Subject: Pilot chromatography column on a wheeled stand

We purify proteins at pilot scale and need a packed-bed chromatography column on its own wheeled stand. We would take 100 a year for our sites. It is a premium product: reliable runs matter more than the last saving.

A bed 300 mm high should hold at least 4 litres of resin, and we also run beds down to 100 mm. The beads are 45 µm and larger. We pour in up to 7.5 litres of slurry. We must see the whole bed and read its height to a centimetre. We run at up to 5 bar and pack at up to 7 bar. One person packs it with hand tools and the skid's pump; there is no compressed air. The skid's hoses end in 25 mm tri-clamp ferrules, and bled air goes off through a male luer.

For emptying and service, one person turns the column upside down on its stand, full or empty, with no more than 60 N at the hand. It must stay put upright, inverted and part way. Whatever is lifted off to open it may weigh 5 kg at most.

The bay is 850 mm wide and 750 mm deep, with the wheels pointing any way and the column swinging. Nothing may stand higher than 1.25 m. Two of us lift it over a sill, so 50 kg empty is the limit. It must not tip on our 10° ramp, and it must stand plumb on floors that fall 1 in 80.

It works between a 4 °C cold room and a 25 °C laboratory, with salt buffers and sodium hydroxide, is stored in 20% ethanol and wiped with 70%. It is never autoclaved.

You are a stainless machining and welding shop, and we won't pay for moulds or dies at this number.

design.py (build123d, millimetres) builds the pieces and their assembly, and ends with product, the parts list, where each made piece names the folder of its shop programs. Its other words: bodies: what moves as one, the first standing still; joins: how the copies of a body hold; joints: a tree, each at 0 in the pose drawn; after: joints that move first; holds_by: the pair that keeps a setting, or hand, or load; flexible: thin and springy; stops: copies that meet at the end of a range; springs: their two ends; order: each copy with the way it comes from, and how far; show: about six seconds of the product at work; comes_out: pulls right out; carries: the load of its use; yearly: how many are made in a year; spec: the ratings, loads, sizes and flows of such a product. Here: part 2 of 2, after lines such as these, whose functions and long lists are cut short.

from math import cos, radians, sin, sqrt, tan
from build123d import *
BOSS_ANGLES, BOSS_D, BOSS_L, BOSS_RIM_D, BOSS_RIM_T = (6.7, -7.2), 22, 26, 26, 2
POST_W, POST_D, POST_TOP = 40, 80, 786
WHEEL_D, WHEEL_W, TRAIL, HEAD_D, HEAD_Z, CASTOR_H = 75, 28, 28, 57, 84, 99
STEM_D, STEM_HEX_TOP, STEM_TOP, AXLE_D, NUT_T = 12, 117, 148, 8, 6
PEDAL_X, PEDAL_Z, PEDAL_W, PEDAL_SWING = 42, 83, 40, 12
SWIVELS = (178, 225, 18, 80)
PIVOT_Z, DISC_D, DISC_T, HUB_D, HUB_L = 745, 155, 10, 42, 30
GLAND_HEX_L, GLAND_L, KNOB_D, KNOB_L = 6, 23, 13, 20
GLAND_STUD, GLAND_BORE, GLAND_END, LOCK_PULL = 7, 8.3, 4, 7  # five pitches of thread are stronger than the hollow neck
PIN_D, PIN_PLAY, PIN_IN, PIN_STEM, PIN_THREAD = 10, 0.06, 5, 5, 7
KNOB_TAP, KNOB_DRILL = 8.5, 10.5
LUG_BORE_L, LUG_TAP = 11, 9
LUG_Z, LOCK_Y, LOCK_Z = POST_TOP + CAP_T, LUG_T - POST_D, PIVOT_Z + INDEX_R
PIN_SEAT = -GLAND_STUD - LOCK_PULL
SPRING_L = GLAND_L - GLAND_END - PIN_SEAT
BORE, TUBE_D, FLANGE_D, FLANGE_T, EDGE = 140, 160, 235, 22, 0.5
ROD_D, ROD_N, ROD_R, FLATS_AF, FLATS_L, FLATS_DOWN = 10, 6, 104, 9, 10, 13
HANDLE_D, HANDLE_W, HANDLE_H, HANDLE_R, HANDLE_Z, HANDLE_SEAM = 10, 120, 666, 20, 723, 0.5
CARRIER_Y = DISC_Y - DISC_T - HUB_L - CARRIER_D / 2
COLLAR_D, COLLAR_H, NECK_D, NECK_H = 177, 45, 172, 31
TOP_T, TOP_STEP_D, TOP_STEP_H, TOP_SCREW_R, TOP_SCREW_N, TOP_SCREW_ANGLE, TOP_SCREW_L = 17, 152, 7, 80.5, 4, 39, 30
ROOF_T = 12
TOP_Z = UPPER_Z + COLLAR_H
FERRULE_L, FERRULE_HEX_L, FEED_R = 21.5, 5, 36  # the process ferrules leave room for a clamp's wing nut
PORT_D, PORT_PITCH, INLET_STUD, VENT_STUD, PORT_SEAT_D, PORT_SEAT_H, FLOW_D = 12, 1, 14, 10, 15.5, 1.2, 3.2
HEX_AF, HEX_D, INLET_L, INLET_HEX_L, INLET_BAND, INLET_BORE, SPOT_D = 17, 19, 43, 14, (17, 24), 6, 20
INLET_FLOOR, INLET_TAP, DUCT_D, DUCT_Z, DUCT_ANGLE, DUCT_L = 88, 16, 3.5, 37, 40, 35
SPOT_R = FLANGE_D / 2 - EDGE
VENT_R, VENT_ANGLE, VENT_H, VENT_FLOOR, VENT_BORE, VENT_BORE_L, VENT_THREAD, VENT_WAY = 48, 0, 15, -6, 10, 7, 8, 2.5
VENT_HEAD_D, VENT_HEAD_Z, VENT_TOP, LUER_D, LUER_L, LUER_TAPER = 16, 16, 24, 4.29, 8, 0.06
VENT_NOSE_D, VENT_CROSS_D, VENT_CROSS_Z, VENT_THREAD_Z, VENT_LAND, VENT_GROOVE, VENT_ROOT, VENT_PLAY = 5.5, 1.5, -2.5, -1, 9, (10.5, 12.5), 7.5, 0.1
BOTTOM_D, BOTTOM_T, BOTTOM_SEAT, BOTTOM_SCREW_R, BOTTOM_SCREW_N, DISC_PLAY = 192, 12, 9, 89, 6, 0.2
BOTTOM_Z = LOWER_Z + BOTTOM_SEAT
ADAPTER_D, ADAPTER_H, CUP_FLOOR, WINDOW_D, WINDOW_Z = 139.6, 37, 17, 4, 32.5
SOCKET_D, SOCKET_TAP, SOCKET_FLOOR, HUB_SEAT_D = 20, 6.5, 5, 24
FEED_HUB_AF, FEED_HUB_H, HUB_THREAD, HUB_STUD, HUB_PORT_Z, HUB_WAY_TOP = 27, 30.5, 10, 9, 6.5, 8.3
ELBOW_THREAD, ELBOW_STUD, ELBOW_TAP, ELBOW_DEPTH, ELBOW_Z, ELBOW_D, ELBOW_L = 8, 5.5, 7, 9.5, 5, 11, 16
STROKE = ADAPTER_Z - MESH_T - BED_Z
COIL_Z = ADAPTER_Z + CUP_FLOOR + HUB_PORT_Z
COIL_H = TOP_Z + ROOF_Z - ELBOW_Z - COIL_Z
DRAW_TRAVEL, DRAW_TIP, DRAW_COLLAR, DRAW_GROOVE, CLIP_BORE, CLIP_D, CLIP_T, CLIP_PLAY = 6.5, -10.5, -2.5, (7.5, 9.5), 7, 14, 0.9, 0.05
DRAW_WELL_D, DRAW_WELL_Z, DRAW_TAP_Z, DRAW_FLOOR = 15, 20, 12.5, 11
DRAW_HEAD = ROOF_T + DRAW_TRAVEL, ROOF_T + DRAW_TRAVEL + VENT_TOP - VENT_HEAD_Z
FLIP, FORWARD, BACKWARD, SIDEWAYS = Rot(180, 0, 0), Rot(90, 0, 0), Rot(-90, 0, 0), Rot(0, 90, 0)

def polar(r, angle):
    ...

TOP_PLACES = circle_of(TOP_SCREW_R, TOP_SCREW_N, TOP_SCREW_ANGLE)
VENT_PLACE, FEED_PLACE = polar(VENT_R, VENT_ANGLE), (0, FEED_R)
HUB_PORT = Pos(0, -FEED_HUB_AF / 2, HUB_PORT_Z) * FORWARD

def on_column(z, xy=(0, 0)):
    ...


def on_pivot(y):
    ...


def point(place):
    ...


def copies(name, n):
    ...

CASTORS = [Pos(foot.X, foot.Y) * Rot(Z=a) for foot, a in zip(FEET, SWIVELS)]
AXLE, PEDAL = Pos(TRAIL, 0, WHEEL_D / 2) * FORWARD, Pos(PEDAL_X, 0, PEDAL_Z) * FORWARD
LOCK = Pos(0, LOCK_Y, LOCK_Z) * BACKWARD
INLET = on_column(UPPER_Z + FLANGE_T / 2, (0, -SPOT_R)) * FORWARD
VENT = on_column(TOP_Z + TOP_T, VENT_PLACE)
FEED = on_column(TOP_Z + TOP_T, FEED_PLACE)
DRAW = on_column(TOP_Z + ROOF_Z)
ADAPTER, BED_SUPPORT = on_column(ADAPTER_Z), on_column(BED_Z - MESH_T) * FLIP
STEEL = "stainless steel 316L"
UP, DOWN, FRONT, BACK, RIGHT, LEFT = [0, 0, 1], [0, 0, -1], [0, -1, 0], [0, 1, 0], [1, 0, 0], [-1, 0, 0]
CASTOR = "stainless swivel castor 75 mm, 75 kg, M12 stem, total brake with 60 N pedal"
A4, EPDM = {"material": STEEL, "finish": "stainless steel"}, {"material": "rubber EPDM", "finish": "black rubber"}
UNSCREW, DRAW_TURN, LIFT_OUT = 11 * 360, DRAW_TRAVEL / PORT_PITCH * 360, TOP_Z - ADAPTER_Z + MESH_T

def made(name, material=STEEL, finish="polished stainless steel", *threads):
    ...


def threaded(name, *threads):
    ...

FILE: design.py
def thread(male, d, pitch, z0, z1, place=Pos()):
    return {"male": male, "d": d, "pitch": pitch, "from": point(place * Pos(Z=z0)), "to": point(place * Pos(Z=z1))}


def put(names, way=None, travel=60):
    return {"put": [names] if isinstance(names, str) else names, **({"from": way, "travel": travel} if way else {})}


product = {
    "name": "Chromatography column 140/300 on a wheeled pivot stand",
    "yearly": 100,
    "pieces": {
        **{k: v for n in ("Crossbar", "Right leg", "Left leg", "Leg cap", "Post", "Post cap", "Pivot sleeve", "Index disc", "Carrier", "Bracket") for k, v in made(n, STEEL, "brushed stainless steel").items()},
        **{k: v for n in ("Pivot shaft", "Retaining washer", "Spacer", "Handle", "Standoff", "Lower flange", "Tie rod") for k, v in made(n).items()},
        **made("Lock lug", STEEL, "brushed stainless steel", thread(False, PORT_D, PORT_PITCH, 0, -LUG_TAP, Pos(Z=LOCK_Z - LUG_Z) * BACKWARD)),
        **threaded("Castor boss", thread(False, STEM_D, 1.75, -BOSS_RIM_T, BOSS_L)),
        **threaded("Lock gland", thread(True, PORT_D, PORT_PITCH, -2, -GLAND_STUD)),
        **made("Lock pin", "stainless steel 17-4PH", "stainless steel", thread(True, PIN_STEM, 0.8, GLAND_L, GLAND_L + PIN_THREAD)),  # bar bought aged, H1150
        **threaded("Lock knob", thread(False, PIN_STEM, 0.8, 0, KNOB_TAP)),
        **threaded("Upper flange", thread(False, PORT_D, PORT_PITCH, -PORT_SEAT_H, -INLET_TAP, Pos(0, -SPOT_R, FLANGE_T / 2) * FORWARD)),
        **threaded("Hydraulic inlet", thread(True, PORT_D, PORT_PITCH, -2, -INLET_STUD)),
        **threaded("Bottom plate", thread(False, PORT_D, PORT_PITCH, 0, BOTTOM_T)),
        **threaded("Outlet ferrule", thread(True, PORT_D, PORT_PITCH, -2, -BOTTOM_T)),
        **threaded("Top plate", *[thread(False, PORT_D, PORT_PITCH, TOP_T - PORT_SEAT_H, TOP_STEP_H, Pos(xy)) for xy in (VENT_PLACE, FEED_PLACE)]),
        **threaded("Inlet ferrule", thread(True, PORT_D, PORT_PITCH, -2, -ROOF_T), thread(False, ELBOW_THREAD, PORT_PITCH, -ROOF_T, ELBOW_TAP - ROOF_T)),
        **threaded("Feed hub", thread(True, HUB_THREAD, PORT_PITCH, -2, -HUB_STUD), thread(False, VENT_THREAD, PORT_PITCH, DRAW_WELL_Z, DRAW_TAP_Z),
                   thread(False, ELBOW_THREAD, PORT_PITCH, 0, -ELBOW_TAP, HUB_PORT)),
        **threaded("Vent body", thread(True, PORT_D, PORT_PITCH, -2, -ROOF_T), thread(False, VENT_THREAD, PORT_PITCH, VENT_H - VENT_BORE_L, VENT_FLOOR + 2)),
        **made("Draw screw", "PEEK", "#c9b891 plastic", thread(True, VENT_THREAD, PORT_PITCH, DRAW_TIP, DRAW_COLLAR - 2 * PORT_PITCH)),
        **made("Vent screw", "PEEK", "#c9b891 plastic", thread(True, VENT_THREAD, PORT_PITCH, VENT_THREAD_Z, VENT_LAND - 2 * PORT_PITCH)),
        **made("Lock spring", "stainless steel 304", "stainless steel"),
        **made("Pivot bush", "acetal (POM)", "white plastic"),
        **made("Glass tube", "borosilicate glass 3.3", "clear"),
        **made("Cushion", "UHMW-PE", "white plastic"),
        **made("Scraper", "UHMW-PE", "white plastic"),
        **made("Adapter body", "PEEK", "#c9b891 plastic"),
        **made("Upper distributor", "PP", "white plastic", thread(False, HUB_THREAD, PORT_PITCH, CUP_FLOOR - DISC_PLAY, SOCKET_TAP)),
        **made("Lower distributor", "PP", "white plastic"),
        "Castor stem": {"bought": CASTOR, "material": "stainless steel 304", "finish": "polished stainless steel", "grams": 130, "threads": [thread(True, STEM_D, 1.75, STEM_HEX_TOP, STEM_TOP)]},
        "Castor fork": {"bought": CASTOR, "material": "stainless steel 304", "finish": "polished stainless steel", "grams": 220},
        "Castor wheel": {"bought": CASTOR, "material": "PA6", "finish": "#6b6d66 plastic", "grams": 110},
        "Castor pedal": {"bought": CASTOR, "material": "PA6", "finish": "#8d8e88 plastic", "grams": 25},
        **{n: {"bought": "porous sintered PP filter mesh disc, 20 um, 139.4 x 2", "material": "PP", "finish": "white plastic", "grams": 17} for n in ("Lower mesh", "Upper mesh")},
        "Elbow": {"bought": "316L banjo compression elbow, M8 x 1 to 4.8 mm tube", "grams": 12, "threads": [thread(True, ELBOW_THREAD, PORT_PITCH, 0, -ELBOW_STUD)], **A4},
        "Coiled hose": {"bought": "retractable coiled PFA hose 4.8 x 3.2, 20 bar", "material": "PFA", "finish": "white plastic", "grams": 30, "flexible": True},
        "Lock label": {"bought": "self-adhesive engraved 316L label 30 x 20 x 0.5: LET GO OF KNOB AS SOON AS COLUMN MOVES", "grams": 2, **A4},
        "Castor nut": {"bought": "ISO4035 M12", **A4},
        "Pivot screw": {"bought": "ISO7380 M8x16", **A4},
        "Bracket bolt": {"bought": "ISO4017 M8x25", **A4},
        "Rod screw": {"bought": "ISO4762 M6x25", **A4},
        "Bottom screw": {"bought": "ISO4762 M6x16", **A4},
        "Top screw": {"bought": "ISO4762 M8x30", **A4},  # greased against galling
        "Draw clip": {"bought": "DIN6799 7", **A4},
        "Flange seal": {"bought": "ORING 143x5", **EPDM},
        "Top seal": {"bought": "ORING 139x3", **EPDM},
        "Bottom seal": {"bought": "ORING 133x3", **EPDM},
        "Adapter seal": {"bought": "ORING 130x2.5", **EPDM},
        "Scraper seal": {"bought": "ORING 130x2.5", **EPDM},
        "Hub seal": {"bought": "ORING 20x1.5", **EPDM},
        "Feed seal": {"bought": "ORING 4x1.5", **EPDM},
        "Draw seal": {"bought": "ORING 7.5x1.5", **EPDM},
        "Port seal": {"bought": "ORING 12x1.5", **EPDM},
        "Vent seal": {"bought": "ORING 7.5x1.5", **EPDM},
    },
    "bodies": {
        "stand": ["Crossbar-1"],
        **{f"{part} {k}": [f"Castor {part}-{k}"] for part in ("fork", "wheel", "pedal") for k in range(1, 5)},
        "lock pin": ["Lock pin-1", "Lock knob-1"],
        "column": ["Pivot shaft-1", "Index disc-1", "Retaining washer-1", "Pivot screw-1", "Carrier-1", "Handle-1", "Lower flange-1", "Upper flange-1", "Glass tube-1",
                   "Lower mesh-1", "Lower distributor-1", "Bottom seal-1", "Bottom plate-1", "Outlet ferrule-1", "Feed seal-4", "Hydraulic inlet-1", "Port seal-1",
                   "Flange seal-1", *copies("Bracket", 2), *copies("Spacer", 2), *copies("Bracket bolt", 4), *copies("Standoff", 4), *copies("Cushion", 2),
                   *copies("Tie rod", ROD_N), *copies("Rod screw", 2 * ROD_N), *copies("Bottom screw", BOTTOM_SCREW_N)],
        "adapter": ["Adapter body-1", "Scraper-1", "Upper mesh-1", "Upper distributor-1", "Scraper seal-1", "Adapter seal-1", "Feed hub-1", "Hub seal-1", "Elbow-1",
                    "Feed seal-1", "Feed seal-3"],
        "top plate": ["Top plate-1", "Top seal-1", "Inlet ferrule-1", "Port seal-3", "Feed seal-2", "Elbow-2", "Coiled hose-1", "Vent body-1", "Port seal-2"],
        "draw screw": ["Draw screw-1", "Draw seal-1", "Draw clip-1"],
        "vent screw": ["Vent screw-1", "Vent seal-1"],
        **{f"top screw {k}": [f"Top screw-{k}"] for k in range(1, TOP_SCREW_N + 1)},
    },
    "joins": [  # welds are TIG, ground flush on the base; the handle's seam is welded too, and welded pieces are passivated as a weldment
        *[[n, "Crossbar-1", "weld"] for n in ("Right leg-1", "Left leg-1", "Post-1")],
        *[[f"{n}-{k + 1}", ("Right leg-1", "Left leg-1")[k // 2], "weld"] for n in ("Leg cap", "Castor boss") for k in range(4)],
        ["Pivot sleeve-1", "Post-1", "weld"], ["Post cap-1", "Post-1", "weld"], ["Lock lug-1", "Post cap-1", "weld"],
        ["Index disc-1", "Pivot shaft-1", "weld"],
        *[[n, "Carrier-1", "weld"] for n in ("Pivot shaft-1", *copies("Bracket", 2), *copies("Standoff", 4))],
        *[[n, "Handle-1", "weld"] for n in copies("Standoff", 4)],
        *[[n, "Pivot sleeve-1", "press"] for n in copies("Pivot bush", 2)],
        *[[n, "Glass tube-1", "press"] for n in copies("Cushion", 2)],
        ["Lock knob-1", "Lock pin-1", "glue"], ["Pivot screw-1", "Pivot shaft-1", "glue"],  # screwed in with a removable threadlocker
        ["Lock label-1", "Lock lug-1", "glue"],  # by its own adhesive
        *[[f"{end} mesh-1", f"{end} distributor-1", "weld"] for end in ("Lower", "Upper")],  # on a hot plate
    ],
    "joints": [
        {"name": "lock", "type": "slide", "on": "stand", "moves": "lock pin", "at": point(LOCK), "axis": BACK, "range": [0, LOCK_PULL]},
        {"name": "tilt", "type": "hinge", "on": "stand", "moves": "column", "at": point(on_pivot(-POST_D / 2)), "axis": BACK, "after": {"lock": LOCK_PULL},
         "holds_by": ["Lock pin-1", "Index disc-1"]},
        {"name": "pack", "type": "slide", "on": "top plate", "moves": "adapter", "at": point(ADAPTER), "axis": DOWN, "range": [0, STROKE],
         "holds_by": ["Scraper-1", "Glass tube-1"]},  # the scraper holds its weight; against a bed, liquid shut in by the system's valve holds it
        {"name": "draw", "type": "turn-slide", "on": "top plate", "moves": "draw screw", "at": point(DRAW), "axis": DOWN, "range": [0, DRAW_TRAVEL],
         "holds_by": ["Draw seal-1", "Top plate-1"]},  # it floats in the lid; its thread runs in the feed hub
        *[{"name": f"unscrew {k}", "type": "screw", "on": "column", "moves": f"top screw {k}", "at": point(on_column(TOP_Z, xy)), "axis": UP, "pitch": 1.25,
           "range": [0, UNSCREW], "comes_out": True} for k, xy in enumerate(TOP_PLACES, 1)],
        {"name": "open", "type": "slide", "on": "column", "moves": "top plate", "at": point(on_column(TOP_Z)), "axis": UP, "range": [0, LIFT_OUT], "comes_out": True, "holds_by": "hand",
         "after": {f"unscrew {k}": UNSCREW for k in range(1, TOP_SCREW_N + 1)}},
        {"name": "vent", "type": "screw", "on": "top plate", "moves": "vent screw", "at": point(VENT), "axis": UP, "pitch": PORT_PITCH, "range": [0, 10 * 360], "comes_out": True},
        # each castor's stem also screws 5 up or down to level the stand, locked by its nut, and its pedal stops the swivel too
        *[joint for k, (c, a) in enumerate(zip(CASTORS, SWIVELS), 1) for joint in (
            {"name": f"swivel {k}", "type": "hinge", "on": "stand", "moves": f"fork {k}", "at": point(c * Pos(Z=HEAD_Z)), "axis": UP},
            {"name": f"roll {k}", "type": "hinge", "on": f"fork {k}", "moves": f"wheel {k}", "at": point(c * AXLE), "axis": [*polar(1, a + 90), 0]},
            {"name": f"brake {k}", "type": "hinge", "on": f"fork {k}", "moves": f"pedal {k}", "at": point(c * PEDAL), "axis": [*polar(1, a + 90), 0],
             "range": [0, PEDAL_SWING], "holds_by": [f"Castor pedal-{k}", f"Castor fork-{k}"]})],
    ],
    "stops": [
        {"joint": "lock", "at": 0, "between": ["Lock knob-1", "Lock gland-1"]},
        {"joint": "lock", "at": LOCK_PULL, "between": ["Lock pin-1", "Lock gland-1"]},
        {"joint": "pack", "at": 0, "between": ["Adapter body-1", "Top plate-1"]},
        {"joint": "pack", "at": STROKE, "between": ["Upper mesh-1", "Lower mesh-1"]},
        {"joint": "draw.slide", "at": 0, "between": ["Draw clip-1", "Top plate-1"]},
        {"joint": "draw.slide", "at": DRAW_TRAVEL, "between": ["Draw screw-1", "Top plate-1"]},
        {"joint": "open", "at": 0, "between": ["Top plate-1", "Upper flange-1"]},
        {"joint": "vent", "at": 0, "between": ["Vent screw-1", "Vent body-1"]},
        *[{"joint": f"brake {k}", "at": PEDAL_SWING, "between": [f"Castor pedal-{k}", f"Castor wheel-{k}"]} for k in range(1, 5)],
    ],
    "springs": [
        {"copy": "Lock spring-1", "from": ["lock pin", point(LOCK * Pos(Z=PIN_SEAT))], "to": ["stand", point(LOCK * Pos(Z=PIN_SEAT + SPRING_L))]},
        {"copy": "Coiled hose-1", "from": ["adapter", point(on_column(COIL_Z))], "to": ["top plate", point(on_column(COIL_Z + COIL_H))]},  # a hose that stretches like a spring
    ],
    "order": [
        put("Crossbar-1"), put("Right leg-1", RIGHT), put("Left leg-1", LEFT), put(copies("Castor boss", 4), DOWN),
        put(["Leg cap-1", "Leg cap-4"], BACK), put(["Leg cap-2", "Leg cap-3"], FRONT),
        put("Post-1", UP), put("Pivot sleeve-1", FRONT, 100), put("Post cap-1", UP), put("Lock lug-1", UP),
        *[step for k in range(1, 5) for step in (
            {"group": f"castor {k}", "steps": [put([f"Castor {part}-{k}" for part in ("stem", "fork", "wheel", "pedal")]), put(f"Castor nut-{k}", UP)]},
            put(f"@castor {k}", DOWN))],
        put("Pivot bush-1", BACK), put("Pivot bush-2", FRONT),
        {"group": "carrier", "steps": [
            put("Pivot shaft-1"), put("Index disc-1", BACK, 120), put("Carrier-1", FRONT), put("Bracket-1", DOWN), put("Bracket-2", UP),
            put(["Standoff-1", "Standoff-2"], RIGHT), put(["Standoff-3", "Standoff-4"], LEFT), put("Handle-1", FRONT, 80)]},
        put("@carrier", FRONT, 120), put("Retaining washer-1", BACK), put("Pivot screw-1", BACK),
        put("Lock pin-1", BACK), put("Lock spring-1", BACK), put("Lock gland-1", BACK), put("Lock knob-1", BACK), put("Lock label-1", BACK),
        {"group": "bed support", "steps": [put("Lower distributor-1"), put("Lower mesh-1", UP), put("Bottom seal-1", UP), put("Feed seal-4", DOWN)]},
        {"group": "glass", "steps": [put("Glass tube-1"), put("Cushion-1", DOWN), put("Cushion-2", UP)]},
        {"group": "tube unit", "steps": [
            put("Lower flange-1"), put(copies("Tie rod", ROD_N), UP), put(copies("Rod screw", ROD_N), DOWN), put("@glass", UP, 600),
            put("Flange seal-1", UP), put("Upper flange-1", UP), put(copies("Rod screw", 2 * ROD_N)[ROD_N:], UP),
            put("@bed support", DOWN), put("Bottom plate-1", DOWN), put(copies("Bottom screw", BOTTOM_SCREW_N), DOWN), put("Outlet ferrule-1", DOWN),
            put("Port seal-1", FRONT), put("Hydraulic inlet-1", FRONT)]},
        put("@tube unit", FRONT, 100), put(["Bracket bolt-1", "Bracket bolt-2"], DOWN, 26),
        put(copies("Spacer", 2), BACK), put(["Bracket bolt-3", "Bracket bolt-4"], DOWN, 26),
        {"group": "adapter body", "steps": [put("Adapter body-1"), put("Adapter seal-1", DOWN)]},
        {"group": "adapter", "steps": [
            put("Upper distributor-1"), put("Upper mesh-1", DOWN), put("Scraper seal-1", UP), put("Scraper-1", UP), put("@adapter body", UP),
            put("Hub seal-1", UP), put("Feed seal-3", UP)]},
        {"group": "hub", "steps": [put("Feed hub-1"), put("Feed seal-1", RIGHT), put("Elbow-1", RIGHT), put("Coiled hose-1", BACK, 12), put("Elbow-2", LEFT, 12)]},
        {"group": "draw", "steps": [put("Draw screw-1"), put("Draw seal-1", DOWN)]},
        {"group": "top", "steps": [
            put("Top plate-1"), put("Top seal-1", DOWN), put("@draw", UP), put("Draw clip-1", LEFT, 15), put(["Port seal-2", "Port seal-3"], UP), put("Vent body-1", UP),
            put("Inlet ferrule-1", UP), put("Feed seal-2", DOWN), put("@hub", DOWN), put("@adapter", DOWN)]},
        put("@top", UP), put(copies("Top screw", TOP_SCREW_N), UP),
        {"group": "vent", "steps": [put("Vent screw-1"), put("Vent seal-1", DOWN)]},
        put("@vent", UP),
    ],
    "show": [
        {"move": {f"brake {k}": PEDAL_SWING for k in range(1, 5)}, "seconds": 0.3},
        {"move": {"vent": 360}, "seconds": 0.3}, {"move": {"vent": 0}, "seconds": 0.3},
        {"move": {"pack": STROKE - 200}, "seconds": 1.4}, {"move": {"pack": 0}, "seconds": 1},
        {"move": {"lock": LOCK_PULL}, "seconds": 0.3}, {"move": {"tilt": 135}, "seconds": 1.3}, {"move": {"lock": 0}, "seconds": 0.2},
        {"move": {"lock": LOCK_PULL}, "seconds": 0.2}, {"move": {"tilt": 0}, "seconds": 1.2}, {"move": {"lock": 0}, "seconds": 0.2},
    ],
    "carries": [{"on": ["Lower flange-1"], "newtons": 100}],  # a tube full of slurry
    "spec": {
        "size": [615, None, 1100], "bar": 6, "range_c": [2, 30], "meets": ["water", "ethanol", "sodium hydroxide"],
        "mates": [["Inlet ferrule-1", "tri-clamp 25"], ["Outlet ferrule-1", "tri-clamp 25"], ["Hydraulic inlet-1", "tri-clamp 25"], ["Vent screw-1", "luer female"]],
        "wetted": ["Glass tube-1", "Inlet ferrule-1", "Outlet ferrule-1", "Lower distributor-1", "Upper distributor-1", "Lower mesh-1", "Upper mesh-1", "Upper flange-1",
                   "Top plate-1", "Adapter body-1", "Feed hub-1", "Scraper-1", "Scraper seal-1", "Bottom seal-1", "Flange seal-1", "Coiled hose-1", *copies("Feed seal", 4), *copies("Elbow", 2)],
        "loads": [{"in": "Glass tube-1", "bar": 8}],  # packing pressure
        "flows": [
            {"of": "water", "bar": 6, "in": point(FEED * Pos(Z=FERRULE_L - 1)), "out": point(on_column(BOTTOM_Z - BOTTOM_T - FERRULE_L + 1))},
            {"of": "water", "bar": 8, "in": point(INLET * Pos(Z=INLET_L - 1)), "out": point(VENT * Pos(Z=VENT_TOP - 1)), "open": {"vent": 360}, "shut": {"vent": 0}},
        ],
        "acts": [
            {"act": "tread the castor brake", "joint": "brake 2", "from": 0, "to": PEDAL_SWING, "grip": "Castor pedal-2", "at": point(CASTORS[1] * PEDAL * Pos(40, 2)),
             "hold": "Post-1", "by": ["the castor's toggle"], "curve": [[0, 10], [9, 60], [PEDAL_SWING, 40]], "source": "worked"},
            {"act": "pull the pivot lock", "joint": "lock", "from": 0, "to": LOCK_PULL, "grip": "Lock knob-1", "at": point(LOCK * Pos(Z=GLAND_L + KNOB_L / 2)),
             "hold": "Post-1", "by": ["Lock spring-1"], "curve": [[0, 13], [LOCK_PULL, 20]], "source": "worked"},
            {"act": "swing the column over", "joint": "tilt", "from": 0, "to": 180, "grip": "Handle-1", "at": [HANDLE_W / 2, CARRIER_Y, PIVOT_Z + 230],
             "hold": "Post-1", "by": [["Pivot shaft-1", "Pivot bush-1"], ["Pivot shaft-1", "Pivot bush-2"]],
             "curve": [[0, 3400], [45, -600], [90, -2200], [135, -600], [180, 3400]], "source": "worked"},  # empty, it is top-heavy by 5.6 N m
            {"act": "screw the parked adapter to the top plate", "joint": "draw.turn", "from": 0, "to": DRAW_TURN, "grip": "Draw screw-1", "at": point(DRAW * Pos(Z=sum(DRAW_HEAD) / 2)),
             "hold": "Top plate-1", "by": [["Draw seal-1", "Top plate-1"], ["Draw screw-1", "Top plate-1"]], "curve": [[0, 100], [DRAW_TURN - 20, 100], [DRAW_TURN, 200]], "source": "worked"},
            {"act": "undo a top screw with the hex key", "joint": "unscrew 3", "from": 0, "to": UNSCREW, "grip": "Top screw-3", "at": point(on_column(TOP_Z + TOP_T + 6, TOP_PLACES[2])),
             "hold": "Upper flange-1", "by": [["Top screw-3", "Top plate-1"]], "curve": [[0, 16000], [30, 100], [UNSCREW, 50]], "source": "worked"},
            {"act": "draw the top plate out with the adapter", "joint": "open", "from": 0, "to": LIFT_OUT, "grip": "Top plate-1", "at": point(on_column(TOP_Z + TOP_T - 5, (COLLAR_D / 2, 0))),
             "hold": "Upper flange-1", "by": [["Scraper-1", "Glass tube-1"], "Scraper seal-1", "Adapter seal-1"],
             "curve": [[0, 150], [3, 150], [5, 100], [9, 100], [11, 31], [LIFT_OUT, 31]], "source": "worked"},  # wet, with the inlet open
            {"act": "luer slip", "mate": "10 ml syringe", "at": point(VENT * Pos(Z=VENT_TOP)), "grip": "Vent screw-1", "hold": "Top plate-1", "by": ["luer taper"],
             "curve": [[0, 0], [5, 2], [5.5, 25]], "source": "worked"},
            {"act": "open the vent", "joint": "vent", "from": 0, "to": 360, "grip": "Vent screw-1", "at": point(VENT * Pos(Z=VENT_TOP - 4)), "hold": "Top plate-1",
             "by": [["Vent screw-1", "Vent body-1"], ["Vent seal-1", "Vent body-1"]], "curve": [[0, 200], [20, 40], [360, 40]], "source": "worked"},
        ],
    },
}
